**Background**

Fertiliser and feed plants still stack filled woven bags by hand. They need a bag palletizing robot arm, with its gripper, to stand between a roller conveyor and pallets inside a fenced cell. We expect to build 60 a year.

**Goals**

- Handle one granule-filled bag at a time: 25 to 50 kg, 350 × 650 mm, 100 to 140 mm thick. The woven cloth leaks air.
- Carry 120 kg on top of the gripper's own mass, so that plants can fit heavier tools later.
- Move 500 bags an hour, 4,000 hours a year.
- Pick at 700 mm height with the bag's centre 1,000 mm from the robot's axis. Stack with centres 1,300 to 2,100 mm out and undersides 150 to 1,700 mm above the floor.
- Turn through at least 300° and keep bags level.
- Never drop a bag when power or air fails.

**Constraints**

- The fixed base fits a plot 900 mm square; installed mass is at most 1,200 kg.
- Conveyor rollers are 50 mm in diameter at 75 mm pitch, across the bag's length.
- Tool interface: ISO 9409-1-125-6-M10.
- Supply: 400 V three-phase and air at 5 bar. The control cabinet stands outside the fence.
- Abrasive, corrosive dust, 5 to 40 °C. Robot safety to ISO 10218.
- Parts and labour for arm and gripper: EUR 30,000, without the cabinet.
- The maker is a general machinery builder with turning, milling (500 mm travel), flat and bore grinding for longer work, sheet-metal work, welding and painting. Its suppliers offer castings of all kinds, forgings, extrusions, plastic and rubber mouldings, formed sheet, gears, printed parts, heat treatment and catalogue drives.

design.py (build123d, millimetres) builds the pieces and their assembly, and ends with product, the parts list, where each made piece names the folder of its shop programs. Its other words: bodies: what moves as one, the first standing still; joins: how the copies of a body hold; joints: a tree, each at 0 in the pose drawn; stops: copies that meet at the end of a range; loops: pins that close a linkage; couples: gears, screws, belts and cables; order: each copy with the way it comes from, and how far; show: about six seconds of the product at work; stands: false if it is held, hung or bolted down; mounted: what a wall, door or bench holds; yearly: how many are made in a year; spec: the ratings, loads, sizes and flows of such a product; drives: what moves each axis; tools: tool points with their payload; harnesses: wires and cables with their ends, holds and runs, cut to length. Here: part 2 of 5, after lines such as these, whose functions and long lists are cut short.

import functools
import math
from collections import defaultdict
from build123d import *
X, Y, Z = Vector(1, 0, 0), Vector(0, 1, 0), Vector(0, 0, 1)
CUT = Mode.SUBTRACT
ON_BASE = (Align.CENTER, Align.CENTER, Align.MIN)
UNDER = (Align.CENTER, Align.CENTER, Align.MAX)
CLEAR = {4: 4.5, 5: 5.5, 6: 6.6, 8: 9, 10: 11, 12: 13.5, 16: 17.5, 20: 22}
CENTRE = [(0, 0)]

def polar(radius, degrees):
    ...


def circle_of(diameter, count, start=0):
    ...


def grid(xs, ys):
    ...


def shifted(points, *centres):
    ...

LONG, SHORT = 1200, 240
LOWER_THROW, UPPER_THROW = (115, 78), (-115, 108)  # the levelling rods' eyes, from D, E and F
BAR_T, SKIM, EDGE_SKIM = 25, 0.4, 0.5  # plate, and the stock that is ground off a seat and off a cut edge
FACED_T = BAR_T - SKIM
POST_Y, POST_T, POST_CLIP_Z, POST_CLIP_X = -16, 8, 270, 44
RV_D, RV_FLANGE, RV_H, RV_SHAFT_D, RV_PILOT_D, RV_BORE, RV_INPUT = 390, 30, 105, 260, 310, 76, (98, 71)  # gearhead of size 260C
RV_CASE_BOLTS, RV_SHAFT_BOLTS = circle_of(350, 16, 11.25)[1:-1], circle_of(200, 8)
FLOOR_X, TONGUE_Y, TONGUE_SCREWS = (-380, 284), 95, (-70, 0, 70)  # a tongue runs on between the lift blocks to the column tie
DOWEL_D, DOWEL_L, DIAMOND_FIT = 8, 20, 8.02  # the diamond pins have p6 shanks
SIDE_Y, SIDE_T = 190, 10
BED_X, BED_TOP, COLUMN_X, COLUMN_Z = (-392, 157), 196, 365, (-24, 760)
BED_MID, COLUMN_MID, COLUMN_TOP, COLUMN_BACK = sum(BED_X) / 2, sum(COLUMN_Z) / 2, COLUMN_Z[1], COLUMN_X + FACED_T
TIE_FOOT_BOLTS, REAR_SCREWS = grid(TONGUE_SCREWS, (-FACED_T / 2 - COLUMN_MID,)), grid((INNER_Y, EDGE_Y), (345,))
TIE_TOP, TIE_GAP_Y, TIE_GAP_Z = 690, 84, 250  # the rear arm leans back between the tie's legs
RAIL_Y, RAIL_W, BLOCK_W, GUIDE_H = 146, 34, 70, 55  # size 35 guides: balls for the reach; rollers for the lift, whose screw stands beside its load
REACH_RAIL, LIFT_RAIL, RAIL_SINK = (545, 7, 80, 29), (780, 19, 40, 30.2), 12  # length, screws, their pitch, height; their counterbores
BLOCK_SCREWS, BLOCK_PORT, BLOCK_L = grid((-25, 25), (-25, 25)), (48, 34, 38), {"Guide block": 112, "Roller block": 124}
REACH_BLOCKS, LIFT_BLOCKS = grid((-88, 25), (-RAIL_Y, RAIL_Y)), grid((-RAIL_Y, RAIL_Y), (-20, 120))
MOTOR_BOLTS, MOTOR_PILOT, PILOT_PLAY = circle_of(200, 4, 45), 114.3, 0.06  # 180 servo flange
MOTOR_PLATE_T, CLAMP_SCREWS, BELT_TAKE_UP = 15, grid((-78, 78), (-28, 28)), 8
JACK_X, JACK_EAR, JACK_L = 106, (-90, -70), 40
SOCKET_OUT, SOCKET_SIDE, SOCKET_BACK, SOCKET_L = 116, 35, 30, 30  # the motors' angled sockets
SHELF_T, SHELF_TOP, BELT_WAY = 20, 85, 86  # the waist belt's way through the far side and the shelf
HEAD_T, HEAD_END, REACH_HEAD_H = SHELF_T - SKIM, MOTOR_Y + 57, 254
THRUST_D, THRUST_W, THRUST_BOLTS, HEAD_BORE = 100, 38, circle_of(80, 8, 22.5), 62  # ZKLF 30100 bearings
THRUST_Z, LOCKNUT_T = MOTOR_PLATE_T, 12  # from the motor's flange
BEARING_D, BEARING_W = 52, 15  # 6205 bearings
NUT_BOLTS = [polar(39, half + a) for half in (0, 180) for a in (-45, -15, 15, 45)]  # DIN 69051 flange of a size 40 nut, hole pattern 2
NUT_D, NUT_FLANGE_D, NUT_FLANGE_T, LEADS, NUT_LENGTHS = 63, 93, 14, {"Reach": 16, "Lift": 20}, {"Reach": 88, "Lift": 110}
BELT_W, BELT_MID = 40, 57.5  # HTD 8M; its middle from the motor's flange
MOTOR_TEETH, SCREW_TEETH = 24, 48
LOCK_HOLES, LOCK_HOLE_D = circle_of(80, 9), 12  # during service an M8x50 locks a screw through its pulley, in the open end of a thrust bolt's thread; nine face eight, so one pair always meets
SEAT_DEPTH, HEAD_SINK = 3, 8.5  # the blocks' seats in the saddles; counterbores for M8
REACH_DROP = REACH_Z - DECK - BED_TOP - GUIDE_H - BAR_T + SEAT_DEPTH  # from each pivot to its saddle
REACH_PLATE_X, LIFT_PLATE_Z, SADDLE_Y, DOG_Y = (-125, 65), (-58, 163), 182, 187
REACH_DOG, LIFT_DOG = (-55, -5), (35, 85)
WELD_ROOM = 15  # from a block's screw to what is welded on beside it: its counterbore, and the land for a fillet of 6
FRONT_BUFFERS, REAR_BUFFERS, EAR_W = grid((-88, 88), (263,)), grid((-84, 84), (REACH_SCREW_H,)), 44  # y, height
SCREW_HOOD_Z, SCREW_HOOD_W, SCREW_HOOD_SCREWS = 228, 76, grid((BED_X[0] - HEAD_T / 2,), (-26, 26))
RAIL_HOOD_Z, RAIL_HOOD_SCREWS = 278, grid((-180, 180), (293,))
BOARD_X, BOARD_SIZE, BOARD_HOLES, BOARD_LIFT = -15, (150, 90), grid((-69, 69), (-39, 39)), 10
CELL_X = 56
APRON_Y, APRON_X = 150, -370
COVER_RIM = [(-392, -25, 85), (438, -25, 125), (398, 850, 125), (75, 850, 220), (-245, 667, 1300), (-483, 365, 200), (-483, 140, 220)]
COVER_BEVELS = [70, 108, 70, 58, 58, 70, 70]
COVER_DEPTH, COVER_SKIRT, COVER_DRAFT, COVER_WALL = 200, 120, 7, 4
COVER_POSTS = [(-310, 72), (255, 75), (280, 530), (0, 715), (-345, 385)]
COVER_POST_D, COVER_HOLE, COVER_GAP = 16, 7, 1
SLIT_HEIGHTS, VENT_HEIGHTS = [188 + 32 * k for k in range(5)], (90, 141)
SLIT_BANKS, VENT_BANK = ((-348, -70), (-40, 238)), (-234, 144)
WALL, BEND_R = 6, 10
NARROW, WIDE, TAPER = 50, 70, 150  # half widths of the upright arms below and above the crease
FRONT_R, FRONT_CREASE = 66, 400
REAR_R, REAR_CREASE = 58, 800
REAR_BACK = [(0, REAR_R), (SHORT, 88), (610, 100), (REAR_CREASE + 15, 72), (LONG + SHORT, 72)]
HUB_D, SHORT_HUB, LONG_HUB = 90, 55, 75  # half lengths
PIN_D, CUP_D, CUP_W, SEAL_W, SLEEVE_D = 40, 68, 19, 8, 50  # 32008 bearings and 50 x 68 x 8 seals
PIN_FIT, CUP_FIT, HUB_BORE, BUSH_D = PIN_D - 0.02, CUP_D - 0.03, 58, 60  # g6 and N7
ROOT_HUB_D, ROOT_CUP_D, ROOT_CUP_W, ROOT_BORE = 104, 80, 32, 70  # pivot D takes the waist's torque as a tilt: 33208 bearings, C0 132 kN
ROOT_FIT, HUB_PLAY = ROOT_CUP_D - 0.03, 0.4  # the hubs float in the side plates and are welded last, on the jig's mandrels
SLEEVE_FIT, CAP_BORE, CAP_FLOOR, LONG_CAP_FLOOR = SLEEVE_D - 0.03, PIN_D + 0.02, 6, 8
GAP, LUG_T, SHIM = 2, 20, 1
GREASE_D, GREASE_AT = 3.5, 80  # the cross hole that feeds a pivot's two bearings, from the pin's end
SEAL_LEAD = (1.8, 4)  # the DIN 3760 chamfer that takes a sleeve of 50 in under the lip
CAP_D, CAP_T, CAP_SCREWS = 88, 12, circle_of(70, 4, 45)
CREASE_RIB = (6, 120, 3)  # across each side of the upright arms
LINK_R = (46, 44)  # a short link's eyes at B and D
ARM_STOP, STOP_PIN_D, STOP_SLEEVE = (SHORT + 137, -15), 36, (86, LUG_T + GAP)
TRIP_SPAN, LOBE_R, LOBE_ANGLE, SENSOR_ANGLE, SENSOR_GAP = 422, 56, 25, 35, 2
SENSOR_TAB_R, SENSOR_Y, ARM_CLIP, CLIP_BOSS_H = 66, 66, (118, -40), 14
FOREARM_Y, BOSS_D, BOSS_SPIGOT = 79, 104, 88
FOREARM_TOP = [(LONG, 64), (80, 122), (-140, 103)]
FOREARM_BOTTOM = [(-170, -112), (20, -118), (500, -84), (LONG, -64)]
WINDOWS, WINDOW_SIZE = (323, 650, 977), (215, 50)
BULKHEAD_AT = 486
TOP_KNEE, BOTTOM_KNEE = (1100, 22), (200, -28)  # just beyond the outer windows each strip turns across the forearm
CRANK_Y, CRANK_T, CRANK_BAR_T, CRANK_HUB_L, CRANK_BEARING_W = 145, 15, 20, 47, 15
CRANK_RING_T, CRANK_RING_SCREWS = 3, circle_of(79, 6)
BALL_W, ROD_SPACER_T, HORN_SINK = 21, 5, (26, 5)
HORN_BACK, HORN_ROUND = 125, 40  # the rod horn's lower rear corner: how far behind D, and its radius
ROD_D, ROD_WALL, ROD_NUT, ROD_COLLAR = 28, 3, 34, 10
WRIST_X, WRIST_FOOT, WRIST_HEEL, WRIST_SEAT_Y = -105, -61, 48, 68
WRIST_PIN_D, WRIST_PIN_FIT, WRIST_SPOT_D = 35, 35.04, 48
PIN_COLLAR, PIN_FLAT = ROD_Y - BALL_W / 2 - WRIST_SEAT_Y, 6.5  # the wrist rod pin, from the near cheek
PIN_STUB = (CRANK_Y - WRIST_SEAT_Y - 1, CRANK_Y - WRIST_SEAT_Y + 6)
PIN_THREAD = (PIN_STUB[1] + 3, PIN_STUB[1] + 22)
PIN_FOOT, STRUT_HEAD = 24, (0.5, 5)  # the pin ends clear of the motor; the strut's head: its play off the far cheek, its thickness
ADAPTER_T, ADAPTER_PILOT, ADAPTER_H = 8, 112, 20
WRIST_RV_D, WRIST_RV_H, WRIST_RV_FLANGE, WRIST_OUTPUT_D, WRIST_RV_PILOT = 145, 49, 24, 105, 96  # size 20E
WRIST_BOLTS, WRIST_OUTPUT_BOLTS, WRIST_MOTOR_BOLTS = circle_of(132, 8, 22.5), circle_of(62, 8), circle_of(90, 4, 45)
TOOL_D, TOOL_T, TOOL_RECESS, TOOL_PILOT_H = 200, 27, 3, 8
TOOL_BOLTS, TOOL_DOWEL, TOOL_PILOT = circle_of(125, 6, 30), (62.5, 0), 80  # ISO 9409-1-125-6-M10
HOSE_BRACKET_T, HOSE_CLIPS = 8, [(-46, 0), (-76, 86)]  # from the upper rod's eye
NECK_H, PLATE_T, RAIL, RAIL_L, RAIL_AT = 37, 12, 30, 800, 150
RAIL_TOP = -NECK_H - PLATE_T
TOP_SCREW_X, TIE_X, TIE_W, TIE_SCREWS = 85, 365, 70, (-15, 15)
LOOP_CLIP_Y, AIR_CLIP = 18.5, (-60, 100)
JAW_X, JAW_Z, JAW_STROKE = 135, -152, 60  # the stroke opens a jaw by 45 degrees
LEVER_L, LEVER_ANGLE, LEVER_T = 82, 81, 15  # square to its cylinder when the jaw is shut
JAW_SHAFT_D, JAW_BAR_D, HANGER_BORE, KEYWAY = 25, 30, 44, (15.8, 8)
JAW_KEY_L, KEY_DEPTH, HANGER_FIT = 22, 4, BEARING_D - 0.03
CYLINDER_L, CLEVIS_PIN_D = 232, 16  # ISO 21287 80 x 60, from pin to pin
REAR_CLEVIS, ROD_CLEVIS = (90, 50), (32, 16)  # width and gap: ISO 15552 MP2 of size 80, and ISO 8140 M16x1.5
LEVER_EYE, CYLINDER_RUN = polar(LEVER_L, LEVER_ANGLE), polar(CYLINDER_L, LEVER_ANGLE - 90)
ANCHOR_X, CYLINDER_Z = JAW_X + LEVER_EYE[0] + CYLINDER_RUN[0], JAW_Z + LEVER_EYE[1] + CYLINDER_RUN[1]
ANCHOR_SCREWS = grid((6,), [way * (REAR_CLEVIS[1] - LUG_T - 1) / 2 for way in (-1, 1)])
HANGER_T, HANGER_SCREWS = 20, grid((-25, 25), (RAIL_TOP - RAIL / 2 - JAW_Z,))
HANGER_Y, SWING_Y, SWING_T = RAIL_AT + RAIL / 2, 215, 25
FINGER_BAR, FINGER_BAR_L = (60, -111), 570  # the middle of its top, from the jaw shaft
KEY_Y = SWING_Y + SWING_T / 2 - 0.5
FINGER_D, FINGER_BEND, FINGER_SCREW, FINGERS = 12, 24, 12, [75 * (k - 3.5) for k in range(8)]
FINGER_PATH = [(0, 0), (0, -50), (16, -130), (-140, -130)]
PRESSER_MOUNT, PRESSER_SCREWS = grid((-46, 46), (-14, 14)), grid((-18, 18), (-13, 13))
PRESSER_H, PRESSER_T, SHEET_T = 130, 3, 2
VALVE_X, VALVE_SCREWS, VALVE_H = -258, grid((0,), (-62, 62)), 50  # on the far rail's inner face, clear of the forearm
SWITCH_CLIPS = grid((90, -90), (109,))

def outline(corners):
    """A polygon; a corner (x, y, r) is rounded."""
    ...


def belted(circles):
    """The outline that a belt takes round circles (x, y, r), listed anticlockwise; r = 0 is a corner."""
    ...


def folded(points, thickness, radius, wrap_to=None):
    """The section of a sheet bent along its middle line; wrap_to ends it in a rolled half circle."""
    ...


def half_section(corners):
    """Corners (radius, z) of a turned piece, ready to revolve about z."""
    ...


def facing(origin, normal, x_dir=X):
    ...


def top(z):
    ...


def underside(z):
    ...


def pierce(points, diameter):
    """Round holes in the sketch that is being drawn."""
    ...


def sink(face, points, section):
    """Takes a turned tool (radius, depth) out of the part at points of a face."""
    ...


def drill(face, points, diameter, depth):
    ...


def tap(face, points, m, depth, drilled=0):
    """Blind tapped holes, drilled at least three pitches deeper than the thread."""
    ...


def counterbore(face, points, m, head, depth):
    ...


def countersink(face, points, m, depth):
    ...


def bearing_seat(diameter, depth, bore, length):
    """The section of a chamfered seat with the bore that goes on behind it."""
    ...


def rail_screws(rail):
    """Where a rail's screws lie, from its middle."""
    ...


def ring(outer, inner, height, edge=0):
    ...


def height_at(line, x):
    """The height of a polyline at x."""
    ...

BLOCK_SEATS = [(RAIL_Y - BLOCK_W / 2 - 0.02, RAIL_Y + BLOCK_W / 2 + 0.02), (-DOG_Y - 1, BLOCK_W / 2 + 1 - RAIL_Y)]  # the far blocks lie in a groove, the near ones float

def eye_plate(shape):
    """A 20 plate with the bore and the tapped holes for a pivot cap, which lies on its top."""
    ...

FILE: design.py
def make_rod_horn():
    """Its two feet are welded to the saddle between the blocks' screws; fillets of 6 join its heel to the lug's face, and its side to the lug's rear edge.
    Its bolt's head is sunk, so that pivot A passes."""
    screws = sorted({x for x, _ in shifted(BLOCK_SCREWS, *REACH_BLOCKS)})[1:]
    foot, arch, heel = -REACH_DROP, 12 - REACH_DROP, -CAP_D / 2 - 10
    with BuildPart() as p:
        with BuildSketch():
            add(belted([(16, arch, 0), (HORN_BACK - HORN_ROUND, arch + HORN_ROUND, HORN_ROUND), (*LOWER_THROW, 24)]))
            add(outline([(screws[0] + WELD_ROOM, arch), (screws[2], arch), (screws[2], heel), (screws[0] + WELD_ROOM, heel, 8)]))
            for front, back in zip(screws, screws[1:]):
                add(outline([(front + WELD_ROOM, foot), (back - WELD_ROOM, foot), (back - WELD_ROOM, arch), (front + WELD_ROOM, arch)]))
            pierce([LOWER_THROW], 16)
        extrude(amount=CRANK_T)
        drill(top(HORN_SINK[1]), [LOWER_THROW], *HORN_SINK)
    return p.part


def make_lift_saddle():
    """Notched, so that the rear arm and the short links can lean back through it; its ears dip past the floor's tongue."""
    (low, high), (dog0, dog1) = LIFT_PLATE_Z, LIFT_DOG
    notch = [(100, high, 5), (100, 90, 12), (SHORT_HUB - 1, 90), (SHORT_HUB - 1, 0, 4)]
    ear = [(TONGUE_Y + 11, -40, 5), (TONGUE_Y + 11, low, 3)]
    with BuildPart() as p:
        extrude(outline([(-SADDLE_Y, low, 5), *[(-c[0], *c[1:]) for c in ear[::-1]], *ear, (DOG_Y, low, 5), (DOG_Y, high, 5),
                         *notch, *[(-c[0], *c[1:]) for c in notch[::-1]],
                         (-SADDLE_Y, high, 5), (-SADDLE_Y, dog1), (-DOG_Y, dog1), (-DOG_Y, dog0), (-SADDLE_Y, dog0)]), BAR_T)
        for start, end in BLOCK_SEATS:
            extrude(top(BAR_T) * outline([(start, low), (end, low), (end, high), (start, high)]), -SEAT_DEPTH, mode=CUT)
        counterbore(underside(0), [(x, -y) for x, y in shifted(BLOCK_SCREWS, *LIFT_BLOCKS)], 8, HEAD_SINK, BAR_T)
    return p.part


# ======== Upright arms: x from the lower pivot upward, y toward the back, z across

def arm_side(shape, crease, side):
    """A side plate, set in by two bends below its crease."""
    low, high = side * (NARROW - WALL / 2), side * (WIDE - WALL / 2)
    with BuildPart() as p:
        with BuildSketch(Plane.XZ):
            add(folded([(-100, low), (crease - TAPER, low), (crease, high), (2 * LONG, high)], WALL, BEND_R))
        extrude(amount=120, both=True)
        extrude(shape, 100, both=True, mode=Mode.INTERSECT)
    return p.part


def arm_strip(section, crease):
    """A strip that closes the box between the side plates, rolled round one of the hubs."""
    low, high = NARROW - WALL - 0.1, WIDE - WALL - 0.1
    edge = [(-100, low), (crease - TAPER, low), (crease, high), (2 * LONG, high)]
    with BuildPart() as p:
        extrude(section, WIDE, both=True)
        extrude(Plane.XZ * outline([(x, -z) for x, z in edge] + edge[::-1]), 120, both=True, mode=Mode.INTERSECT)
    return p.part


def make_front_arm_side():
    with BuildSketch() as s:
        add(belted([(0, 0, FRONT_R), (LONG, 0, FRONT_R)]))
        pierce(CENTRE, ROOT_HUB_D + HUB_PLAY)
        pierce([(LONG, 0)], HUB_D + HUB_PLAY)
    return arm_side(s.sketch, FRONT_CREASE, 1)


def make_front_arm_face():
    r = FRONT_R - WALL / 2
    return arm_strip(folded([(LONG - 1, -r), (0, -r)], WALL, BEND_R, wrap_to=(0, r)), FRONT_CREASE)


def make_front_arm_back():
    r = FRONT_R - WALL / 2
    return arm_strip(folded([(1, r), (LONG, r)], WALL, BEND_R, wrap_to=(LONG, -r)), FRONT_CREASE)


def rear_arm_side(side):
    with BuildSketch() as s:
        with BuildLine():
            Polyline(*REAR_BACK)
            TangentArc(REAR_BACK[-1], (LONG + SHORT, -REAR_R), tangent=(1, 0))
            Line((LONG + SHORT, -REAR_R), (0, -REAR_R))
            TangentArc((0, -REAR_R), REAR_BACK[0], tangent=(-1, 0))
        make_face()
        pierce([(0, 0), (SHORT, 0), (LONG + SHORT, 0)], HUB_D + HUB_PLAY)
        pierce([ARM_STOP], STOP_PIN_D + 0.4)
    return arm_side(s.sketch, REAR_CREASE, side)


def make_rear_arm_near_side():
    return rear_arm_side(-1)


def make_rear_arm_far_side():
    return rear_arm_side(1)


def make_rear_arm_face():
    r = REAR_R - WALL / 2
    return arm_strip(folded([(LONG + SHORT - 1, -r), (0, -r)], WALL, BEND_R, wrap_to=(0, r)), REAR_CREASE)


def make_rear_arm_back():
    middle = [(max(x, 1), y - WALL / 2) for x, y in REAR_BACK]
    return arm_strip(folded(middle, WALL, BEND_R, wrap_to=(LONG + SHORT, WALL / 2 - REAR_R)), REAR_CREASE)


def make_crease_rib():
    with BuildPart() as p:
        Box(*CREASE_RIB, align=ON_BASE)
    return p.part


def make_arm_stop_pin():
    with BuildPart() as p:
        Cylinder(STOP_PIN_D / 2, 2 * (SHORT_HUB + STOP_SLEEVE[1]))
    return p.part


def make_sensor_tab():  # stands on the front arm's near side
    eye = SENSOR_Y - NARROW
    with BuildPart() as p:
        with BuildSketch():
            add(belted([(-12, 0, 0), (12, 0, 0), (0, eye, 11)]))
            pierce([(0, eye)], 12)  # M12 x 1
        extrude(amount=POST_T)
    return p.part


def make_clip_boss():  # for the clip of the arm sensor's lead
    with BuildPart() as p:
        Cylinder(COVER_POST_D / 2, CLIP_BOSS_H, align=ON_BASE)
        Hole(3)
    return p.part


def hub(half, depth=SEAL_W + CUP_W, outside=HUB_D, fit=CUP_FIT, bore=HUB_BORE):  # a seat at each end takes a bearing and its seal
    seat, floor = fit / 2, half - depth
    end = [(outside / 2, half - 1), (outside / 2 - 1, half), (seat + 0.8, half), (seat, half - 0.8), (seat, floor), (bore / 2, floor)]
    with BuildPart() as p:
        revolve(half_section(end + [(r, -z) for r, z in end[::-1]]))
    return p.part



def make_root_hub():
    return hub(SHORT_HUB, SEAL_W + ROOT_CUP_W, ROOT_HUB_D, ROOT_FIT, ROOT_BORE)


def make_short_hub():
    return hub(SHORT_HUB)


def make_long_hub():
    return hub(LONG_HUB)


def make_short_link():  # from B to D, where its nose has the lobe for the arm sensor
    start = 2 * math.degrees(math.acos(TRIP_SPAN / (2 * SHORT))) - SENSOR_ANGLE
    with BuildSketch() as lobe:
        Circle(LOBE_R)
        add(outline([(0, 0), polar(2 * LOBE_R, start - LOBE_ANGLE), polar(2 * LOBE_R, start)]), mode=Mode.INTERSECT)
    with BuildSketch() as s:
        add(belted([(0, 0, LINK_R[0]), (SHORT, 0, LINK_R[1])]))
        with Locations((SHORT, 0)):
            add(lobe.sketch)
        pierce([(SHORT, 0)], BUSH_D)
    return eye_plate(s.sketch)


# ======== Forearm: x from the elbow to the wrist, y up, z across

def make_forearm_side():
    with BuildPart() as p:
        with BuildSketch():
            add(outline([FOREARM_TOP[0], (*FOREARM_TOP[1], 16), (*FOREARM_TOP[2], 150), (-SHORT - 72, 58, 66), (-SHORT - 72, -55, 70),
                         (*FOREARM_BOTTOM[0], 120), *FOREARM_BOTTOM[1:]]))
            with Locations((LONG, 0)):
                Circle(FOREARM_TOP[0][1])
            pierce([(-SHORT, 0), (0, 0), (LONG, 0)], BOSS_SPIGOT + HUB_PLAY)
            with Locations(*grid(WINDOWS, (2,))):
                SlotOverall(*WINDOW_SIZE, mode=CUT)
        extrude(amount=WALL)
    return p.part


def forearm_strip(edge, stations, inward, knee, other_edge):
    """From its last station it slopes in to the knee and crosses to the other strip: so both ends of the box are closed against the tool's twist."""
    along = [(x, height_at(edge, x) + inward * WALL / 2) for x in stations]
    tip = (knee[0], height_at(other_edge, knee[0]) - inward * (WALL + 0.2))
    with BuildPart() as p:
        extrude(folded([*along, knee, tip], WALL, BEND_R), FOREARM_Y, both=True)
    return p.part


def make_forearm_top():
    return forearm_strip(FOREARM_TOP, (-130, FOREARM_TOP[1][0], 980), -1, TOP_KNEE, FOREARM_BOTTOM)  # dips under the wrist's swing


def make_forearm_bottom():
    return forearm_strip(FOREARM_BOTTOM, (1120, FOREARM_BOTTOM[2][0], 300), 1, BOTTOM_KNEE, FOREARM_TOP)  # rises where the upright arms fold in


def make_bulkhead():
    low, high = height_at(FOREARM_BOTTOM, BULKHEAD_AT + WALL) + WALL + 0.1, height_at(FOREARM_TOP, BULKHEAD_AT + WALL) - WALL - 0.1
    with BuildPart() as p:
        with BuildSketch() as s:
            with Locations(((low + high) / 2, 0)):
                Rectangle(high - low, 2 * FOREARM_Y)
                chamfer(s.vertices(), 10)
                Circle(35, mode=CUT)
        extrude(amount=WALL)
    return p.part


def make_forearm_boss():
    """z = 0 is its inner end; the shoulder lies on the side plate."""
    bore, shoulder = SLEEVE_D / 2, FOREARM_Y + WALL - LONG_HUB - GAP
    with BuildPart() as p:
        revolve(half_section([(bore, 0), (BOSS_SPIGOT / 2 - 0.5, 0), (BOSS_SPIGOT / 2, 0.5), (BOSS_SPIGOT / 2, shoulder), (BOSS_D / 2, shoulder),
                              (BOSS_D / 2, LUG_T - 2), (BOSS_D / 2 - 2, LUG_T), (bore + 0.8, LUG_T), (bore, LUG_T - 0.8)]))
        drill(top(LUG_T), CAP_SCREWS, 6, LUG_T)
    return p.part


# ======== Pins and caps

def pin(half):  # the caps are drawn up against shims on its ends, which set the preload
    with BuildPart() as p:
        Cylinder(PIN_FIT / 2, 2 * half)
        chamfer(p.edges().filter_by(GeomType.CIRCLE), 1)
        tap(underside(-half), CENTRE, 12, 28)
        tap(top(half), CENTRE, 12, 28, GREASE_AT + 5)
        drill(facing((PIN_D / 2, 0, half - GREASE_AT), X, Y), CENTRE, GREASE_D, PIN_D)
    return p.part


PIN_HALF = {"Short pin": SHORT_HUB + 16, "Long pin": LONG_HUB + 16}


def make_short_pin():
    return pin(PIN_HALF["Short pin"])


def make_long_pin():
    return pin(PIN_HALF["Long pin"])


def cap(sleeve, floor, crown):
    """A flanged cup whose sleeve passes the fork and the seal and preloads the bearing's cone; the flange lies on z = 0."""
    bore, out = CAP_BORE / 2, SLEEVE_FIT / 2
    with BuildPart() as p:
        revolve(half_section([(CLEAR[12] / 2, -floor), (bore, -floor), (bore, 0.5 - sleeve), (bore + 0.5, -sleeve), (out - SEAL_LEAD[0], -sleeve),
                              (out, SEAL_LEAD[1] - sleeve), (out, 0), (CAP_D / 2, 0), (CAP_D / 2, CAP_T - 1.5), (CAP_D / 2 - 1.5, CAP_T), *crown]))
        counterbore(top(CAP_T), CAP_SCREWS, 6, 6.5, CAP_T)
    return p.part


SUNK_CROWN = [(11, CAP_T), (11, 0), (CLEAR[12] / 2, 0)]
SLEEVE_L = SEAL_W + GAP + LUG_T + SHIM


def make_cap_shim():  # takes up the width of a welded fork; drawn at its middle size, chosen from 0.5 to 1.5
    with BuildPart() as p:
        with BuildSketch():
            Circle(CAP_D / 2)
            Circle(SLEEVE_D / 2 + 0.3, mode=CUT)
            pierce(CAP_SCREWS, CLEAR[6])
        extrude(amount=SHIM)
    return p.part


def make_pivot_cap():
    return cap(SLEEVE_L, CAP_FLOOR, SUNK_CROWN)


def make_long_cap():  # its sleeve also carries a short link
    return cap(SLEEVE_L + LUG_T + GAP, LONG_CAP_FLOOR, SUNK_CROWN)


def make_crank_journal():
    shoulder, end = CAP_T + 3, CAP_T + 3 + CRANK_HUB_L - 0.5
    return cap(SLEEVE_L, CAP_FLOOR, [(24, CAP_T), (24, shoulder), (20, shoulder), (20, end - 1), (19, end), (CLEAR[12] / 2, end)])


def make_crank_lid():
    with BuildPart() as p:
        revolve(half_section([(CLEAR[12] / 2, 0), (24, 0), (24, 1), (30, 1), (30, 6), (28, 8), (CLEAR[12] / 2, 8)]))
    return p.part


# ======== Levelling linkage

def make_crank_plate():
    with BuildPart() as p:
        with BuildSketch():
            add(belted([(0, 0, 60), (*LOWER_THROW, 28), (0, 100, 52), (*UPPER_THROW, 28)]))
            Circle(HUB_D / 2 + 0.2, mode=CUT)
            pierce([LOWER_THROW, UPPER_THROW], 16)
        extrude(amount=CRANK_T)
    return p.part


def make_crank_bar():
    """The arched rib from eye to eye."""
    with BuildPart() as p:
        with BuildSketch():
            add(belted([(*LOWER_THROW, 22), (0, 100, 48), (*UPPER_THROW, 22), (0, 98, 0)]))
            pierce([LOWER_THROW, UPPER_THROW], 16)
        extrude(amount=CRANK_BAR_T)
    return p.part


def make_crank_hub():  # for two 6008 bearings
    with BuildPart() as p:
        add(hub(CRANK_HUB_L / 2, CRANK_BEARING_W))
        tap(top(CRANK_HUB_L / 2), CRANK_RING_SCREWS, 5, 10)
    return p.part


def make_crank_ring():  # holds the outer bearing's ring in the hub
    with BuildPart() as p:
        with BuildSketch():
            Circle(HUB_D / 2 + 2)
            Circle(31, mode=CUT)
            pierce(CRANK_RING_SCREWS, CLEAR[5])
        extrude(amount=CRANK_RING_T)
    return p.part


def make_crank_spacer():  # between the inner rings
    return ring(48, PIN_D + 0.2, CRANK_HUB_L - 2 * CRANK_BEARING_W, 0.5)


ROD_START = ROD_NUT + 8 + ROD_COLLAR


def make_rod_tube():
    return ring(ROD_D, ROD_D - 2 * ROD_WALL, LONG - 2 * ROD_START)


def make_rod_plug():
    """Tapped M16 all through, right-hand or left-hand; its shoulder lies on the tube's end at z = 0."""
    spigot = ROD_D / 2 - ROD_WALL - 0.1
    with BuildPart() as p:
        revolve(half_section([(8, -ROD_COLLAR), (ROD_D / 2 - 1, -ROD_COLLAR), (ROD_D / 2, 1 - ROD_COLLAR), (ROD_D / 2, 0), (spigot, 0),
                              (spigot, 19.5), (spigot - 0.5, 20), (8, 20)]))
    return p.part


def make_rod_spacer():
    return ring(22, 16.2, ROD_SPACER_T)


def make_wrist_rod_pin():
    """Pressed into the wrist bracket's near cheek up to its collar, at z = 0. The flat keeps the hose bracket from turning."""
    r, stub, end = WRIST_PIN_FIT / 2, PIN_STUB[1], PIN_THREAD[1]
    with BuildPart() as p:
        revolve(half_section([(0, -PIN_FOOT), (r - 1, -PIN_FOOT), (r, 1 - PIN_FOOT), (r, 0), (22, 0), (22, 18), (11, PIN_COLLAR), (7.99, PIN_COLLAR),
                              (7.99, stub - 0.5), (7.5, stub), (6, stub), (6, end - 1), (5, end), (0, end)]))
        with Locations((PIN_FLAT, 0, PIN_STUB[0])):
            Box(5, 16, stub - PIN_STUB[0], align=(Align.MIN, Align.CENTER, Align.MIN), mode=CUT)
        tap(underside(-PIN_FOOT), CENTRE, 16, 26)
    return p.part


STRUT_L = 2 * WRIST_SEAT_Y - PIN_FOOT + sum(STRUT_HEAD)


def make_wrist_strut():
    """Slides through the far cheek; an M16 draws it tight against the rod pin, so that both cheeks bear. With it drawn out, the motor lifts off."""
    r, neck, bore = (WRIST_PIN_D - 0.03) / 2, STRUT_L - STRUT_HEAD[1], CLEAR[16] / 2
    with BuildPart() as p:
        revolve(half_section([(bore, 0), (r - 1, 0), (r, 1), (r, neck), (22, neck), (22, STRUT_L - 1), (21, STRUT_L), (bore, STRUT_L)]))
    return p.part


def make_hose_bracket():
    with BuildSketch() as eye:
        Circle(8.1)
        with Locations((PIN_FLAT + 0.1, 0)):
            Rectangle(5, 16, align=(Align.MIN, Align.CENTER), mode=CUT)
    with BuildPart() as p:
        with BuildSketch():
            add(belted([(0, 0, 17), (-34, 36, 0), (*HOSE_CLIPS[1], 10), (*HOSE_CLIPS[0], 12)]))
            add(eye.sketch, mode=CUT)
            pierce(HOSE_CLIPS, 6)
        extrude(amount=HOSE_BRACKET_T)
    return p.part


def make_end_washer():
    return ring(32, CLEAR[8], 4)


# ======== Wrist

def wrist_casting(stock=0):
    """Two cheeks, a front wall and the hub on a foot, all drafted from the foot's underside; stock lies on the faces that are milled."""
    foot, floor, eye = WRIST_FOOT - stock, WRIST_FOOT + ADAPTER_H, UPPER_THROW
    lean = lambda half, z: half - (z - WRIST_FOOT) * math.tan(math.radians(1.2))
    across = lambda half, high: Plane.YZ * outline([(-lean(half, foot), foot), (lean(half, foot), foot), (lean(half, high), high), (-lean(half, high), high)])
    with BuildPart() as pocket:
        extrude(Plane.XZ * outline([(-166, floor), (-46, floor), (-39, 150), (-195, 150), (-195, 28), (-168.5, 28, 10)]), 80, both=True)
        extrude(Plane.YZ * outline([(-43, floor), (43, floor), (47, 150), (-47, 150)]), 200, both=True, mode=Mode.INTERSECT)
        corners = pocket.edges().filter_by_position(Axis.Z, floor - 1, 100).filter_by_position(Axis.X, -194, 0)
        fillet([e for e in corners if abs(e.center().Y) > 1 or e.center().Z < 0], 8)
    with BuildPart() as pads:
        extrude(Plane.XZ * belted([(-lean(44, foot), foot, 0), (lean(44, foot), foot, 0), (0, 0, 42)]), 90, both=True)
        extrude(across(LONG_HUB + 4.5, 60), 60, both=True, mode=Mode.INTERSECT)
    with BuildPart() as p:
        with BuildSketch(Plane.XZ) as s:
            add(belted([(-lean(182, foot), foot, 0), (lean(WRIST_HEEL, foot), foot, 0), (0, 0, 46), (-28, 48, 0), (*eye, 30), (-140, 25, 40)]))
            fillet(s.vertices().sort_by_distance((-28, 48, 0))[0], 20)
        extrude(amount=90, both=True)
        extrude(across(74, 150), 200, both=True, mode=Mode.INTERSECT)
        add(pocket.part, mode=CUT)
        add(pads.part)
        on_cheek = lambda v: abs(abs(v.Y) - lean(74, v.Z)) < 0.01 and v.Z > foot + 1 and math.hypot(v.X, max(v.Z, 0)) < 44
        fillet([e for e in p.edges() if on_cheek(e @ 0.5)], 3)
        if not stock:
            Box(400, 2 * LONG_HUB, 400, mode=Mode.INTERSECT)
    return p.part


def make_wrist_bracket():
    with BuildPart() as p:
        add(wrist_casting())
        foot = facing((WRIST_X, 0, WRIST_FOOT), -Z)
        sink(foot, [(0, 0)], [(ADAPTER_PILOT / 2 + 0.5, 0), (ADAPTER_PILOT / 2, 0.5), (ADAPTER_PILOT / 2, 30), (0, 30)])
        tap(foot, WRIST_BOLTS, 6, 14.5)
        for way in (-1, 1):
            sink(facing(Y * way * LONG_HUB, Y * way), [(0, 0)], bearing_seat(CUP_FIT, SEAL_W + CUP_W, HUB_BORE, LONG_HUB + 1))
            drill(facing((UPPER_THROW[0], way * (WRIST_SEAT_Y + 10), UPPER_THROW[1]), Y * way), [(0, 0)], WRIST_SPOT_D, 10)
        drill(facing((UPPER_THROW[0], 80, UPPER_THROW[1]), Y), [(0, 0)], WRIST_PIN_D, 160)
    return p.part


def make_motor_adapter():  # z = 0 lies under the wrist bracket's foot; 80 servo flange on top
    rim, pilot, recess = WRIST_RV_D / 2, (ADAPTER_PILOT - 0.1) / 2, WRIST_RV_PILOT / 2 + 0.02
    with BuildPart() as p:
        revolve(half_section([(recess + 0.5, -ADAPTER_T), (rim - 0.5, -ADAPTER_T), (rim, 0.5 - ADAPTER_T), (rim, 0), (pilot, 0), (pilot, ADAPTER_H - 1),
                              (pilot - 1, ADAPTER_H), (35.5, ADAPTER_H), (35.02, ADAPTER_H - 0.5), (35.02, ADAPTER_H - 5), (25, ADAPTER_H - 5), (25, 0),
                              (recess, 0), (recess, 0.5 - ADAPTER_T)]))
        drill(top(0), WRIST_BOLTS, CLEAR[6], ADAPTER_T)
        tap(top(ADAPTER_H), WRIST_MOTOR_BOLTS, 5, 12)
    return p.part


def make_tool_flange():  # ISO 9409-1-125-6-M10 on z = 0
    bore, recess, disc = TOOL_PILOT / 2, WRIST_OUTPUT_D / 2 + 0.02, TOOL_T - 13
    with BuildPart() as p:
        revolve(half_section([(bore + 0.5, 0), (80, 0), (80, disc), (TOOL_D / 2 - 1, disc), (TOOL_D / 2, disc + 1), (TOOL_D / 2, TOOL_T - 1), (TOOL_D / 2 - 1, TOOL_T),
                              (recess + 0.5, TOOL_T), (recess, TOOL_T - 0.5), (recess, TOOL_T - TOOL_RECESS), (20, TOOL_T - TOOL_RECESS), (20, TOOL_PILOT_H),
                              (bore, TOOL_PILOT_H), (bore, 0.5)]))
        counterbore(underside(TOOL_PILOT_H), WRIST_OUTPUT_BOLTS, 8, HEAD_SINK, TOOL_T)
        drill(top(TOOL_T), [*TOOL_BOLTS, TOOL_DOWEL], 10, TOOL_T)
    return p.part

# ======== Gripper

def make_gripper_neck():
    pilot = (TOOL_PILOT - 0.04) / 2
    with BuildPart() as p:
        revolve(half_section([(22, -NECK_H), (74, -NECK_H), (75, 1 - NECK_H), (75, -1), (74, 0), (pilot, 0), (pilot, 5), (pilot - 1, 6), (22, 6)]))
        drill(top(0), TOOL_BOLTS, CLEAR[10], NECK_H)
        drill(top(0), [TOOL_DOWEL], 10, NECK_H)
    return p.part


def make_gripper_plate():
    with BuildPart() as p:
        with BuildSketch():
            RectangleRounded(220, 2 * RAIL_AT + RAIL, 10)
            pierce(TOOL_BOLTS, CLEAR[10])
            pierce([AIR_CLIP, *SWITCH_CLIPS], 6)
            pierce(grid((-TOP_SCREW_X, TOP_SCREW_X), (-RAIL_AT, RAIL_AT)), CLEAR[8])
        extrude(amount=PLATE_T)
        countersink(top(PLATE_T), PRESSER_MOUNT, 6, PLATE_T)
    return p.part


def make_cross_rail():
    upright = [TOP_SCREW_X] + [TIE_X + x for x in TIE_SCREWS]
    with BuildPart() as p:
        Box(RAIL_L, RAIL, RAIL)
        drill(top(RAIL / 2), [(way * x, 0) for x in upright for way in (-1, 1)], 8, RAIL)
        drill(facing((0, RAIL / 2, 0), Y), [(way * JAW_X + x, 0) for x, _ in HANGER_SCREWS for way in (-1, 1)], 8, RAIL)
        drill(facing((VALVE_X, RAIL / 2, 0), Y), [(x, 0) for _, x in VALVE_SCREWS], 6, RAIL)
    return p.part


def make_end_tie():
    with BuildPart() as p:
        with BuildSketch():
            RectangleRounded(TIE_W, 2 * RAIL_AT + RAIL, 8)
        extrude(amount=PLATE_T)
        countersink(top(PLATE_T), grid(TIE_SCREWS, (-RAIL_AT, RAIL_AT)), 8, PLATE_T)
        countersink(top(PLATE_T), shifted(ANCHOR_SCREWS, (ANCHOR_X - TIE_X, 0)), 10, PLATE_T)
        tap(facing((TIE_W / 2, 0, PLATE_T / 2), X, Y), [(LOOP_CLIP_Y, 0)], 6, 10)
    return p.part


def make_cylinder_anchor():  # a pair of them fills the cylinder's rear clevis
    high, middle = RAIL_TOP - CYLINDER_Z, ANCHOR_SCREWS[0][0]
    with BuildPart() as p:
        with BuildSketch():
            add(belted([(0, 0, 16), (middle + 16, high, 0), (middle - 16, high, 0)]))
            Circle(CLEVIS_PIN_D / 2, mode=CUT)
        extrude(amount=LUG_T)
        tap(facing((middle, high, LUG_T / 2), Y), CENTRE, 10, 26)
    return p.part


def make_jaw_hanger():
    """Its top lies against the rail and has the pocket of a 6205 bearing."""
    high = RAIL_TOP - JAW_Z
    with BuildPart() as p:
        with BuildSketch():
            add(belted([(35, high - 5, 5), (-35, high - 5, 5), (0, 0, 37)]))
            pierce(HANGER_SCREWS, CLEAR[8])
        extrude(amount=HANGER_T)
        sink(top(HANGER_T), [(0, 0)], bearing_seat(HANGER_FIT, BEARING_W, HANGER_BORE, HANGER_T))
    return p.part


def make_jaw_shaft():
    half = SWING_Y + SWING_T - 0.5
    journal = (JAW_SHAFT_D - 0.02) / 2
    end = [(JAW_BAR_D / 2, HANGER_Y), (journal, HANGER_Y), (journal, half - 1), (journal - 1, half), (0, half)]
    with BuildPart() as p:
        revolve(half_section(end + [(r, -z) for r, z in end[::-1]]))
        with BuildSketch(Plane.YZ.offset(JAW_SHAFT_D / 2 - KEY_DEPTH)):  # for DIN 6885 keys 8 x 7 x 22
            with Locations(*grid((0,), (-KEY_Y, KEY_Y))):
                SlotOverall(JAW_KEY_L, KEYWAY[1], rotation=90)
        extrude(amount=5, mode=CUT)
        for face in (top(half), underside(-half)):
            tap(face, [(0, 0)], 8, 16)
    return p.part


def make_jaw_lever():  # cranked, to clear the rod clevis when the jaw is open
    knee = (*polar(48, LEVER_ANGLE + 10), 17)
    with BuildPart() as p:
        with BuildSketch():
            add(belted([(0, 0, 28), knee]))
            add(belted([knee, (*LEVER_EYE, 15)]))
            Circle(JAW_BAR_D / 2 + 0.2, mode=CUT)
            pierce([LEVER_EYE], CLEVIS_PIN_D)
        extrude(amount=LEVER_T)
    return p.part


def make_jaw_spacer():
    return ring(32, 26, SWING_Y - HANGER_Y - 15)


def make_swing_arm():
    x, y = FINGER_BAR
    with BuildPart() as p:
        with BuildSketch():
            add(outline([(-28, 28, 24), (-28, -22, 20), (x - 15, -62, 25), (x - 15, y), (x + 15, y), (x + 15, -25, 60), (32, 28, 40)]))
            Circle(JAW_SHAFT_D / 2, mode=CUT)
            Rectangle(*KEYWAY, align=(Align.MIN, Align.CENTER), mode=CUT)
        extrude(amount=SWING_T)
        tap(facing((x, y, SWING_T / 2), -Y), [(0, 0)], 10, 24)
    return p.part


def make_finger_bar():
    """z = 0 is its top; a cross screw, tapped into each finger, draws it against the side of its hole and clamps the jaw plate."""
    with BuildPart() as p:
        Box(RAIL, FINGER_BAR_L, RAIL, align=UNDER)
        drill(top(0), grid((0,), FINGERS), FINGER_D + 0.2, RAIL)
        drill(top(0), grid((0,), (-SWING_Y - SWING_T / 2, SWING_Y + SWING_T / 2)), CLEAR[10], RAIL)
        drill(facing((-RAIL / 2, 0, -FINGER_SCREW), -X, Y), grid(FINGERS, (0,)), CLEAR[5], RAIL)
    return p.part


def make_finger():
    with BuildPart() as p:
        with BuildLine(Plane.XZ):
            FilletPolyline(*FINGER_PATH, radius=FINGER_BEND)
        with BuildSketch():
            Circle(FINGER_D / 2)
        sweep()
        chamfer(p.faces().filter_by(GeomType.PLANE).edges(), 1)
        drill(facing((FINGER_D, 0, -FINGER_SCREW), X, Y), [(0, 0)], 5, 2 * FINGER_D)
    return p.part


def make_jaw_plate():
    """Lies on the finger bar's inner face, x = 0."""
    with BuildPart() as p:
        with BuildSketch(Plane.XZ):
            add(folded([(-SHEET_T / 2, -72), (-SHEET_T / 2, 30), (-18, 47)], SHEET_T, 2.5))
        extrude(amount=FINGER_BAR_L / 2, both=True)
        drill(facing((0, 0, -FINGER_SCREW), X, Y), grid(FINGERS, (0,)), CLEAR[5], SHEET_T)
    return p.part


def make_presser_plate():
    with BuildPart() as p:
        with BuildSketch(Plane.YZ):
            add(folded([(-265, 16), (-240, PRESSER_T / 2), (240, PRESSER_T / 2), (265, 16)], PRESSER_T, 3.5))
        extrude(amount=105, both=True)
        drill(top(PRESSER_T), PRESSER_SCREWS, CLEAR[6], PRESSER_T)
    return p.part


def clip_groove(clevis):
    """Diameter, place and width, for a DIN 6799 clip."""
    return 12, clevis[0] + 0.3, 1.5


def clevis_pin(clevis):
    r, (root, start, width) = (CLEVIS_PIN_D - 0.06) / 2, clip_groove(clevis)
    with BuildPart() as p:
        revolve(half_section([(0, -4), (10.5, -4), (11, -3.5), (11, 0), (r, 0), (r, start), (root / 2, start), (root / 2, start + width), (r, start + width),
                              (r, clevis[0] + 5), (r - 1, clevis[0] + 6), (0, clevis[0] + 6)]))
    return p.part


def make_clevis_pin():
    return clevis_pin(ROD_CLEVIS)


def make_anchor_pin():
    return clevis_pin(REAR_CLEVIS)


# ======== Covers

def cover_ring(insets, z):
    """The cover's outline with each side moved in, at a depth z."""
    corners = []
    for k, (x, y, r) in enumerate(COVER_RIM):
        here = Vector(x, y)
        come, go = (here - Vector(COVER_RIM[k - 1][:2])).normalized(), (Vector(COVER_RIM[(k + 1) % len(COVER_RIM)][:2]) - here).normalized()
        moved = here + (go * insets[k - 1] - come * insets[k]) / come.cross(go).Z
        corners.append((moved.X, moved.Y, r - 0.7 * min(insets[k - 1], insets[k])))
    return Pos(0, 0, z) * outline(corners)


@functools.cache
def cover_body(wall=0):
    """A drafted skirt, a bevel and a flat face, blended; with a wall, the room inside."""
    slope = lambda bevel: (bevel - COVER_DRAFT) / (COVER_DEPTH - COVER_SKIRT)
    half_turn = (math.atan(slope(COVER_BEVELS[0])) + math.atan(COVER_DRAFT / COVER_SKIRT)) / 2
    shoulder, face = COVER_SKIRT - wall * math.tan(half_turn), COVER_DEPTH - wall
    with BuildPart() as p:
        loft([cover_ring([wall] * len(COVER_RIM), 0),
              cover_ring([wall + COVER_DRAFT * shoulder / COVER_SKIRT] * len(COVER_RIM), shoulder),
              cover_ring([b + wall * (math.hypot(1, slope(b)) - slope(b)) for b in COVER_BEVELS], face)], ruled=True)
        for z, radius in ((shoulder, 70), (face, 30)):
            fillet([e for e in p.edges() if abs((e @ 0).Z - z) + abs((e @ 1).Z - z) < 0.01], radius - wall)
    return p.part


def cover_openings():
    """Two banks of five slits and two wide vents."""
    with BuildSketch() as s:
        for start, end in SLIT_BANKS:
            with Locations(*grid(((start + end) / 2,), SLIT_HEIGHTS)):
                SlotOverall(end - start, 5)
        with Locations(*grid((sum(VENT_BANK) / 2,), VENT_HEIGHTS)):
            RectangleRounded(VENT_BANK[1] - VENT_BANK[0], 32, 3)
    return s.sketch


def make_near_cover():
    with BuildPart() as p:
        add(cover_body())
        add(cover_body(COVER_WALL), mode=CUT)
        extrude(top(COVER_DEPTH) * cover_openings(), 2 * COVER_WALL, both=True, mode=CUT)
        drill(top(COVER_DEPTH), COVER_POSTS, COVER_HOLE, 2 * COVER_WALL)
    return p.part


def make_far_cover():
    with BuildPart() as p:
        add(make_near_cover())
        mirror(about=Plane.XZ, mode=Mode.REPLACE)
    return p.part


def make_cover_post():
    length = COVER_GAP + COVER_DEPTH - COVER_WALL
    with BuildPart() as p:
        Cylinder(COVER_POST_D / 2, length, align=ON_BASE)
        tap(top(length), [(0, 0)], 6, 16)
    return p.part


def make_vent_grille():  # keeps fingers out of the vents
    length = VENT_BANK[1] - VENT_BANK[0]
    with BuildPart() as p:
        with BuildSketch():
            RectangleRounded(length + 30, 108, 6)
            with Locations(*[(0, h - sum(VENT_HEIGHTS) / 2) for h in VENT_HEIGHTS]):
                with GridLocations(length / 3, 14, 3, 2):
                    SlotOverall(length / 3 - 12, 6, mode=CUT)
        extrude(amount=SHEET_T)
    return p.part


def make_front_apron():
    low, high = -FACED_T - SHEET_T / 2, REACH_HEAD_H + SHEET_T / 2
    with BuildPart() as p:
        with BuildSketch(Plane.XZ):
            add(folded([(APRON_X + 10, low), (-392, low), (-478, 135), (-478, high), (BED_X[0], high)], SHEET_T, 2.5))
        extrude(amount=SIDE_Y - 1, both=True)
        with Locations(*[(BED_X[0], y, high) for y, _ in FRONT_BUFFERS]):
            Box(2 * HEAD_T + 4, EAR_W + 4, 2 * SHEET_T, mode=CUT)
        drill(top(high + SHEET_T), grid((BED_X[0] - HEAD_T / 2,), (-APRON_Y, APRON_Y)), 7, 2 * SHEET_T)
        drill(top(low + SHEET_T), grid((APRON_X,), (-APRON_Y, APRON_Y)), 7, 2 * SHEET_T)
    return p.part


def make_rear_panel():  # lies on the far column's back, x = 0, above the tie, and roofs the lift belts
    with BuildPart() as p:
        with BuildSketch(Plane.XZ.offset(1 - SIDE_Y)):
            add(folded([(SHEET_T / 2, TIE_TOP + 4), (SHEET_T / 2, COLUMN_TOP + 32), (-47, COLUMN_TOP + 80), (-300, COLUMN_TOP + 80)], SHEET_T, 2.5))
        extrude(amount=SIDE_Y - 1 - TIE_GAP_Y)
        drill(facing((SHEET_T, 0, COLUMN_MID), X, Y), REAR_SCREWS, CLEAR[10], SHEET_T)
    return p.part


def make_screw_hood():  # a tray that keeps the bags' dust off the reach screw
    half, floor = (SCREW_HOOD_W - SHEET_T) / 2, SHEET_T / 2
    with BuildPart() as p:
        with BuildSketch(Plane.YZ.offset(BED_X[0] - HEAD_T + 1)):
            add(folded([(-half, 15), (-half, floor), (half, floor), (half, 15)], SHEET_T, 2.5))
        extrude(amount=430)
        drill(top(SHEET_T), SCREW_HOOD_SCREWS, CLEAR[6], SHEET_T)
    return p.part


def make_rail_hood():  # roofs a reach rail and its blocks; the side plate is at y = 0
    with BuildPart() as p:
        with BuildSketch(Plane.YZ):
            add(folded([(-73, RAIL_HOOD_Z), (-SHEET_T / 2, RAIL_HOOD_Z), (-SHEET_T / 2, RAIL_HOOD_Z + 24)], SHEET_T, 2.5))
        extrude(amount=REACH_RAIL[0] / 2, both=True)
        drill(facing((0, -SHEET_T, 0), -Y), RAIL_HOOD_SCREWS, CLEAR[6], SHEET_T)
    return p.part


def make_junction_board():
    with BuildPart() as p:
        with BuildSketch():
            Rectangle(*BOARD_SIZE)
            pierce(BOARD_HOLES, 4.3)
            pierce(shifted([(-6, -23.25), (6, 23.25)], (CELL_X, 0)), 2.64)  # for the cell holder
        extrude(amount=1.6)
    return p.part


# ======== Bought parts
# Bearings, guides, screws, nuts and motor flanges have their standards' sizes.
# The reducers' bolt circles and the mountings of cylinders and valves are typical ones, to be checked against the maker's drawing

HEADS = {"ISO4762": {5: (8.5, 5, 4), 6: (10, 6, 5), 8: (13, 8, 6), 10: (16, 10, 8), 12: (18, 12, 10), 16: (24, 16, 14), 20: (30, 20, 17)},
         "ISO7380": {4: (7.6, 2.2, 2.5), 5: (9.5, 2.75, 3), 6: (10.5, 3.3, 4), 8: (14, 4.4, 5), 10: (17.5, 5.5, 6)},
         "ISO10642": {6: (13.44, 3.72, 4), 8: (17.92, 4.96, 5), 10: (22.4, 6.2, 6)}}  # across, high, key


def hexagon(face, flats, height, mode=Mode.ADD):
    with BuildSketch(face) as s:
        RegularPolygon(flats / 2, 6, major_radius=False)
    extrude(s.sketch, height, mode=mode)


def stub(origin, way, diameter, length, mode=Mode.ADD):
    add(Solid.make_cylinder(diameter / 2, length, Plane(origin, z_dir=way)), mode=mode)


def turned(corners):
    with BuildPart() as p:
        revolve(half_section(corners))
    return p.part


def make_screw(standard, m, length):
    across, high, key = HEADS[standard][m]
    r = across / 2
    head = {"ISO4762": [(m / 2, 0), (r, 0), (r, 0.9 * high), (r - 0.1 * high, high), (0, high)],
            "ISO7380": [(m / 2, 0), (r, 0), (r, 0.15 * high), (0.8 * r, 0.6 * high), (0.48 * r, high), (0, high)],
            "ISO10642": [(m / 2, -high), (r, 0), (0, 0)]}[standard]
    with BuildPart() as p:
        revolve(half_section([(0, -length), (m / 2 - 0.6, -length), (m / 2, 0.6 - length), *head]))
        hexagon(top(head[-1][1]), key, -0.55 * high, CUT)
    return p.part


def make_grease_screw():
    with BuildPart() as p:
        add(make_screw("ISO4762", 12, 30))
        Hole(1.5)
    return p.part


def make_jack_screw():
    with BuildPart() as p:
        revolve(half_section([(0, -JACK_L), (3.4, -JACK_L), (4, 0.6 - JACK_L), (4, 0), (0, 0)]))
        hexagon(Plane.XY, 13, 5.3)
    return p.part


def make_grease_nipple():
    with BuildPart() as p:
        revolve(half_section([(0, -5), (3, -5), (3, 3), (2.2, 6), (3.25, 7.5), (2, 10), (0, 10)]))
        hexagon(Plane.XY, 7, 3)
    return p.part


def make_angle_nipple():
    """Its head looks along +y."""
    with BuildPart() as p:
        stub((0, 0, -5), Z, 6, 5)
        hexagon(Plane.XY, 9, 14)
        with Locations(Pos(0, 4, 10) * Rot(-90, 0, 0)):
            add(Solid.revolve(half_section([(0, 0), (3, 0), (3, 3), (2.2, 6), (3.25, 7.5), (2, 10), (0, 10)]), 360, Axis.Z))
    return p.part


def make_shoulder_screw(shoulder):
    with BuildPart() as p:
        revolve(half_section([(0, -shoulder - 18), (6, -shoulder - 18), (6, -shoulder), (7.98, -shoulder), (7.98, 0), (12, 0), (12, 10), (11, 11), (0, 11)]))
        hexagon(top(11), 8, -6, CUT)
    return p.part


def make_nut(m, flats, height):
    with BuildPart() as p:
        hexagon(Plane.XY, flats, height)
        Hole(m / 2)
    return p.part


def make_stop_nut():
    with BuildPart() as p:
        hexagon(Plane.XY, 18, 10.8)
        revolve(half_section([(0, 10), (8.45, 10), (8.45, 11), (7.2, 14.4), (0, 14.4)]))
        Hole(6)
    return p.part


def make_locknut():
    with BuildPart() as p:
        revolve(half_section([(15, 0), (20, 0), (22.5, 1), (22.5, LOCKNUT_T), (15, LOCKNUT_T)]))
        with PolarLocations(22.5, 4):
            Box(4, 5, 2 * LOCKNUT_T, mode=CUT)
    return p.part


STUD_COLLAR, TOOTHED_T = 4, 0.7


def make_earth_stud():
    with BuildPart() as p:
        hexagon(Plane.XY, 13, STUD_COLLAR)
        stub((0, 0, -10), Z, 6, 22)
    return p.part


def make_clip_ring(outer, inner, thickness, gap):
    with BuildPart() as p:
        add(ring(outer, inner, thickness))
        Box(outer, gap, 2 * thickness, align=(Align.MIN, Align.CENTER, Align.CENTER), mode=CUT)
    return p.part


def make_key(width, height, length):
    """Lies along z, its back on x = 0."""
    with BuildPart() as p:
        with BuildSketch(Plane.YZ):
            SlotOverall(length, width, rotation=90)
        extrude(amount=height)
    return p.part


def make_dowel(diameter, length):
    r, edge = diameter / 2, diameter / 10
    return turned([(0, 0), (r - edge, 0), (r, edge), (r, length - edge), (r - edge, length), (0, length)])


def make_diamond_dowel():
    """Its free half is relieved along x, toward its round mate, so that the distance between the two needn't match."""
    with BuildSketch() as head:
        Circle(DOWEL_D / 2)
        add(outline([(3, 0), (0, 6), (-3, 0), (0, -6)]), mode=Mode.INTERSECT)
    with BuildPart() as p:
        add(make_dowel(DIAMOND_FIT, DOWEL_L))
        with BuildSketch(top(DOWEL_L / 2)):
            Circle(DOWEL_D)
            add(head.sketch, mode=CUT)
        extrude(amount=DOWEL_L / 2, mode=CUT)
    return p.part


def make_bearing_cup():
    return turned([(30, 0), (CUP_D / 2, 0), (CUP_D / 2, 14.5), (32.5, 14.5)])


def make_bearing_cone():
    return turned([(PIN_D / 2, 0), (27, 0), (30.1, 1), (32.4, 14.5), (27, CUP_W), (PIN_D / 2, CUP_W)])


def make_root_bearing_cup():
    return turned([(32, 0), (ROOT_CUP_D / 2, 0), (ROOT_CUP_D / 2, 25), (37.5, 25)])


def make_root_bearing_cone():
    return turned([(PIN_D / 2, 0), (27, 0), (32.15, 1), (37.4, 25), (29, ROOT_CUP_W), (PIN_D / 2, ROOT_CUP_W)])


def make_inner_ring(bore, pitch, width):
    """With its row of balls as a rib."""
    r = pitch / 2
    return turned([(bore / 2, 0), (r, 0), (r, 4), (r + 3, 4), (r + 3, width - 4), (r, width - 4), (r, width), (bore / 2, width)])


def make_outer_ring(outside, pitch, width):
    r = pitch / 2 + 0.02
    return turned([(outside / 2, 0), (r, 0), (r, 3.98), (r + 3, 3.98), (r + 3, width - 3.98), (r, width - 3.98), (r, width), (outside / 2, width)])


def make_thrust_bearing_outer():
    with BuildPart() as p:
        add(make_outer_ring(THRUST_D - 0.02, 56, THRUST_W))
        drill(top(THRUST_W), THRUST_BOLTS, CLEAR[8], THRUST_W)
    return p.part


def make_link_bush():  # its bore is drawn as it is once pressed in
    return ring(BUSH_D + 0.05, SLEEVE_D + 0.08, LUG_T, 0.5)


def make_lip_seal(seat=CUP_D):  # its lip is drawn as it sits on the sleeve
    r, lip = seat / 2, SLEEVE_D / 2 - 0.03
    return turned([(r, 0), (r, SEAL_W), (26, SEAL_W), (lip, 3), (lip, 2), (27.5, 1.5), (28, 6), (r - 2, 6), (r - 2, 0)])


def rail_section(rail, play=0):
    high = rail[3]
    half = [(y + play, z) for y, z in ((17, 0), (17, 10), (13, 14), (13, 18), (17, 22), (17, high - 2))] + [(15, high + play)]
    return Plane.YZ * outline(half + [(-y, z) for y, z in half[::-1]])


def make_rail(rail):
    with BuildPart() as p:
        extrude(rail_section(rail), rail[0] / 2, both=True)
        counterbore(top(rail[3]), grid(rail_screws(rail), (0,)), 8, RAIL_SINK, rail[3])
    return p.part


def make_guide_block(rail, length):
    with BuildPart() as p:
        extrude(Plane.YZ * outline([(-35, 7.5), (35, 7.5), (35, GUIDE_H), (-35, GUIDE_H)]), 40, both=True)
        extrude(Plane.YZ * outline([(-34, 8), (34, 8), (34, 47), (-34, 47)]), length / 2, both=True)
        extrude(rail_section(rail, 0.05), length, both=True, mode=CUT)
        drill(top(GUIDE_H), BLOCK_SCREWS, 8, 12)
        drill(facing((0, *BLOCK_PORT[1:]), Y), grid((-BLOCK_PORT[0], BLOCK_PORT[0]), (0,)), 6, 7)
    return p.part


KEY_AT, KEY_L = 55, 40  # the pulleys' keys
SCREW_NECK = THRUST_Z + LOCKNUT_T + 1


def make_ball_screw(length, tail_bearing):
    """z = 0 lies level with the motor's flange."""
    end, shoulder = -length - BEARING_W, THRUST_Z - THRUST_W
    tail = [(0, end - 4), (12.5, end - 4), (12.5, end - 1.3), (11.95, end - 1.3), (11.95, end), (12.505, end), (12.505, -length)] if tail_bearing else [(0, -length)]
    with BuildPart() as p:
        revolve(half_section([*tail, (16, -length), (20, 2 - length), (20, shoulder), (15, shoulder), (15, SCREW_NECK), (12.5, SCREW_NECK), (12.5, 78), (11.5, 79), (0, 79)]))
        add(Pos(8.5, 0, KEY_AT) * make_key(8, 7, KEY_L), mode=CUT)
        drill(top(79), CENTRE, 10, 24)
    return p.part


NUT_PORT = facing((NUT_FLANGE_D / 2 - 0.5, 0, NUT_FLANGE_T - 5), X, Y)


def make_ball_nut(length):
    with BuildPart() as p:
        with BuildSketch():
            Circle(NUT_FLANGE_D / 2)
            Rectangle(NUT_FLANGE_D - 1, 70, mode=Mode.INTERSECT)
            pierce(NUT_BOLTS, CLEAR[8])
        extrude(amount=NUT_FLANGE_T)
        Cylinder((NUT_D - 0.03) / 2, length - NUT_FLANGE_T, align=UNDER)
        Hole(20.03)
        drill(NUT_PORT, CENTRE, 6, 7)
    return p.part


def make_servo_motor(length, way):
    """Flange on z = 0; brake and encoder lie behind the stator. The angled sockets swivel."""
    with BuildPart() as p:
        with BuildSketch():
            RectangleRounded(180, 180, 18)
            pierce(MOTOR_BOLTS, CLEAR[12])
        extrude(amount=-20)
        with BuildSketch(top(-20)) as stator:
            Rectangle(176, 176)
            chamfer(stator.vertices(), 58)
        extrude(amount=35 - length)
        Cylinder(55, length, align=UNDER)
        Cylinder(MOTOR_PILOT / 2, 4, align=ON_BASE)
        for y, across in ((SOCKET_SIDE, 26), (-SOCKET_SIDE, 20)):
            knee = Vector(SOCKET_OUT, y, SOCKET_BACK - length)
            with Locations(knee + X * 14):
                Box(50, across + 2, across + 2, align=(Align.MAX, Align.CENTER, Align.CENTER))
            stub(knee, Z * way, across, SOCKET_L)
        revolve(half_section([(0, 4), (20.05, 4), (20.05, -24.5), (46, -24.5), (46, -125.5), (15.05, -125.5), (15.05, -171), (0, -171)]), mode=CUT)
    return p.part


def make_servo_rotor():
    with BuildPart() as p:
        revolve(half_section([(0, -170), (15, -170), (15, -125), (45, -125), (45, -25), (20, -25), (20, 6), (17.5, 6), (17.5, 78), (16.5, 79), (0, 79)]))
        add(Pos(12.5, 0, KEY_AT) * make_key(10, 8, KEY_L), mode=CUT)
        drill(top(79), [(0, 0)], 10, 24)
    return p.part


def tip_radius(teeth):
    return teeth * 8 / math.tau - 0.69


def make_pulley(teeth, bore, key, hub_d, start, flanged=False, lockable=False):
    """HTD 8M. Only the motors' pulleys have flanges, so that a slack belt slides onto the driven one."""
    half = BELT_W / 2 + 1
    with BuildPart() as p:
        with BuildSketch(top(BELT_MID)):
            Circle(tip_radius(teeth))
            pierce(circle_of(2 * tip_radius(teeth) - 1.8, teeth), 5.2)
            if lockable:
                pierce(LOCK_HOLES, LOCK_HOLE_D)
        extrude(amount=half, both=True)
        if flanged:
            for way in (-1, 1):
                stub((0, 0, BELT_MID + way * half), Z * way, 2 * tip_radius(teeth) + 8, 1.5)
        stub((0, 0, start), Z, hub_d, 80 - start)
        with BuildSketch():
            Circle(bore / 2 + 0.01)
            Rectangle(bore / 2 + 3.3, key, align=(Align.MIN, Align.CENTER))
        extrude(amount=80, mode=CUT)
    return p.part


def make_belt(teeth, centres, width=BELT_W):
    """Its back, from the driven pulley at the origin to the motor's on +x."""
    loop = lambda out: belted([(0, 0, tip_radius(teeth) + out), (centres, 0, tip_radius(MOTOR_TEETH) + out)])
    with BuildPart() as p:
        extrude(loop(2.6) - loop(0.02), width / 2, both=True)
    return p.part


RV_INPUT_Z = FACED_T + SHELF_TOP + MOTOR_PLATE_T - 2 * BELT_MID
RV_PORTS = [polar(120, 170), polar(120, 300)]  # grease in and out


def input_journal(play=0):
    return [(0, -32 - play), (20 + play, -32 - play), (20 + play, -20 - play), (24 + play, -20 - play), (24 + play, play - 10), (20 + play, play - 10), (20 + play, 6)]


def make_waist_reducer_case():
    """Its lid holds the input shaft's bearings and seals on the slow shaft's centre sleeve."""
    bore = RV_SHAFT_D / 2 + 0.1
    with BuildPart() as p:
        revolve(half_section([(bore, -92), (165, -92), (165, -RV_FLANGE), (RV_D / 2, -RV_FLANGE), (RV_D / 2, 0), (RV_PILOT_D / 2, 0), (RV_PILOT_D / 2, 7),
                              (RV_PILOT_D / 2 - 1, 8), (45.05, 8), (45.05, -29.9), (bore, -29.9), (bore, -44.9), (145.1, -44.9), (145.1, -80.1), (bore, -80.1)]))
        add(Pos(*RV_INPUT, RV_INPUT_Z) * turned([*input_journal(0.05), (0, 6)]), mode=CUT)
        drill(top(0), RV_CASE_BOLTS, 12, 26)
        drill(top(8), RV_PORTS[:1], 6, 7)
        hexagon(facing((*RV_PORTS[1], 8), Z), 14, 6)
    return p.part


def make_waist_reducer_shaft():
    r = RV_SHAFT_D / 2
    with BuildPart() as p:
        revolve(half_section([(RV_BORE / 2, -RV_H), (r, -RV_H), (r, -80), (145, -80), (145, -45), (r, -45), (r, -30), (45, -30), (45, 10), (RV_BORE / 2, 10)]))
        drill(underside(-RV_H), RV_SHAFT_BOLTS, 16, 28)
    return p.part


def make_waist_reducer_input():
    with BuildPart() as p:
        revolve(half_section([*input_journal(), (17.5, 6), (17.5, 78), (16.5, 79), (0, 79)]))
        add(Pos(12.5, 0, KEY_AT) * make_key(10, 8, KEY_L), mode=CUT)
        drill(top(79), CENTRE, 10, 24)
    return p.part


WRIST_PORT = facing((0, WRIST_RV_D / 2, -WRIST_RV_FLANGE / 2), Y)
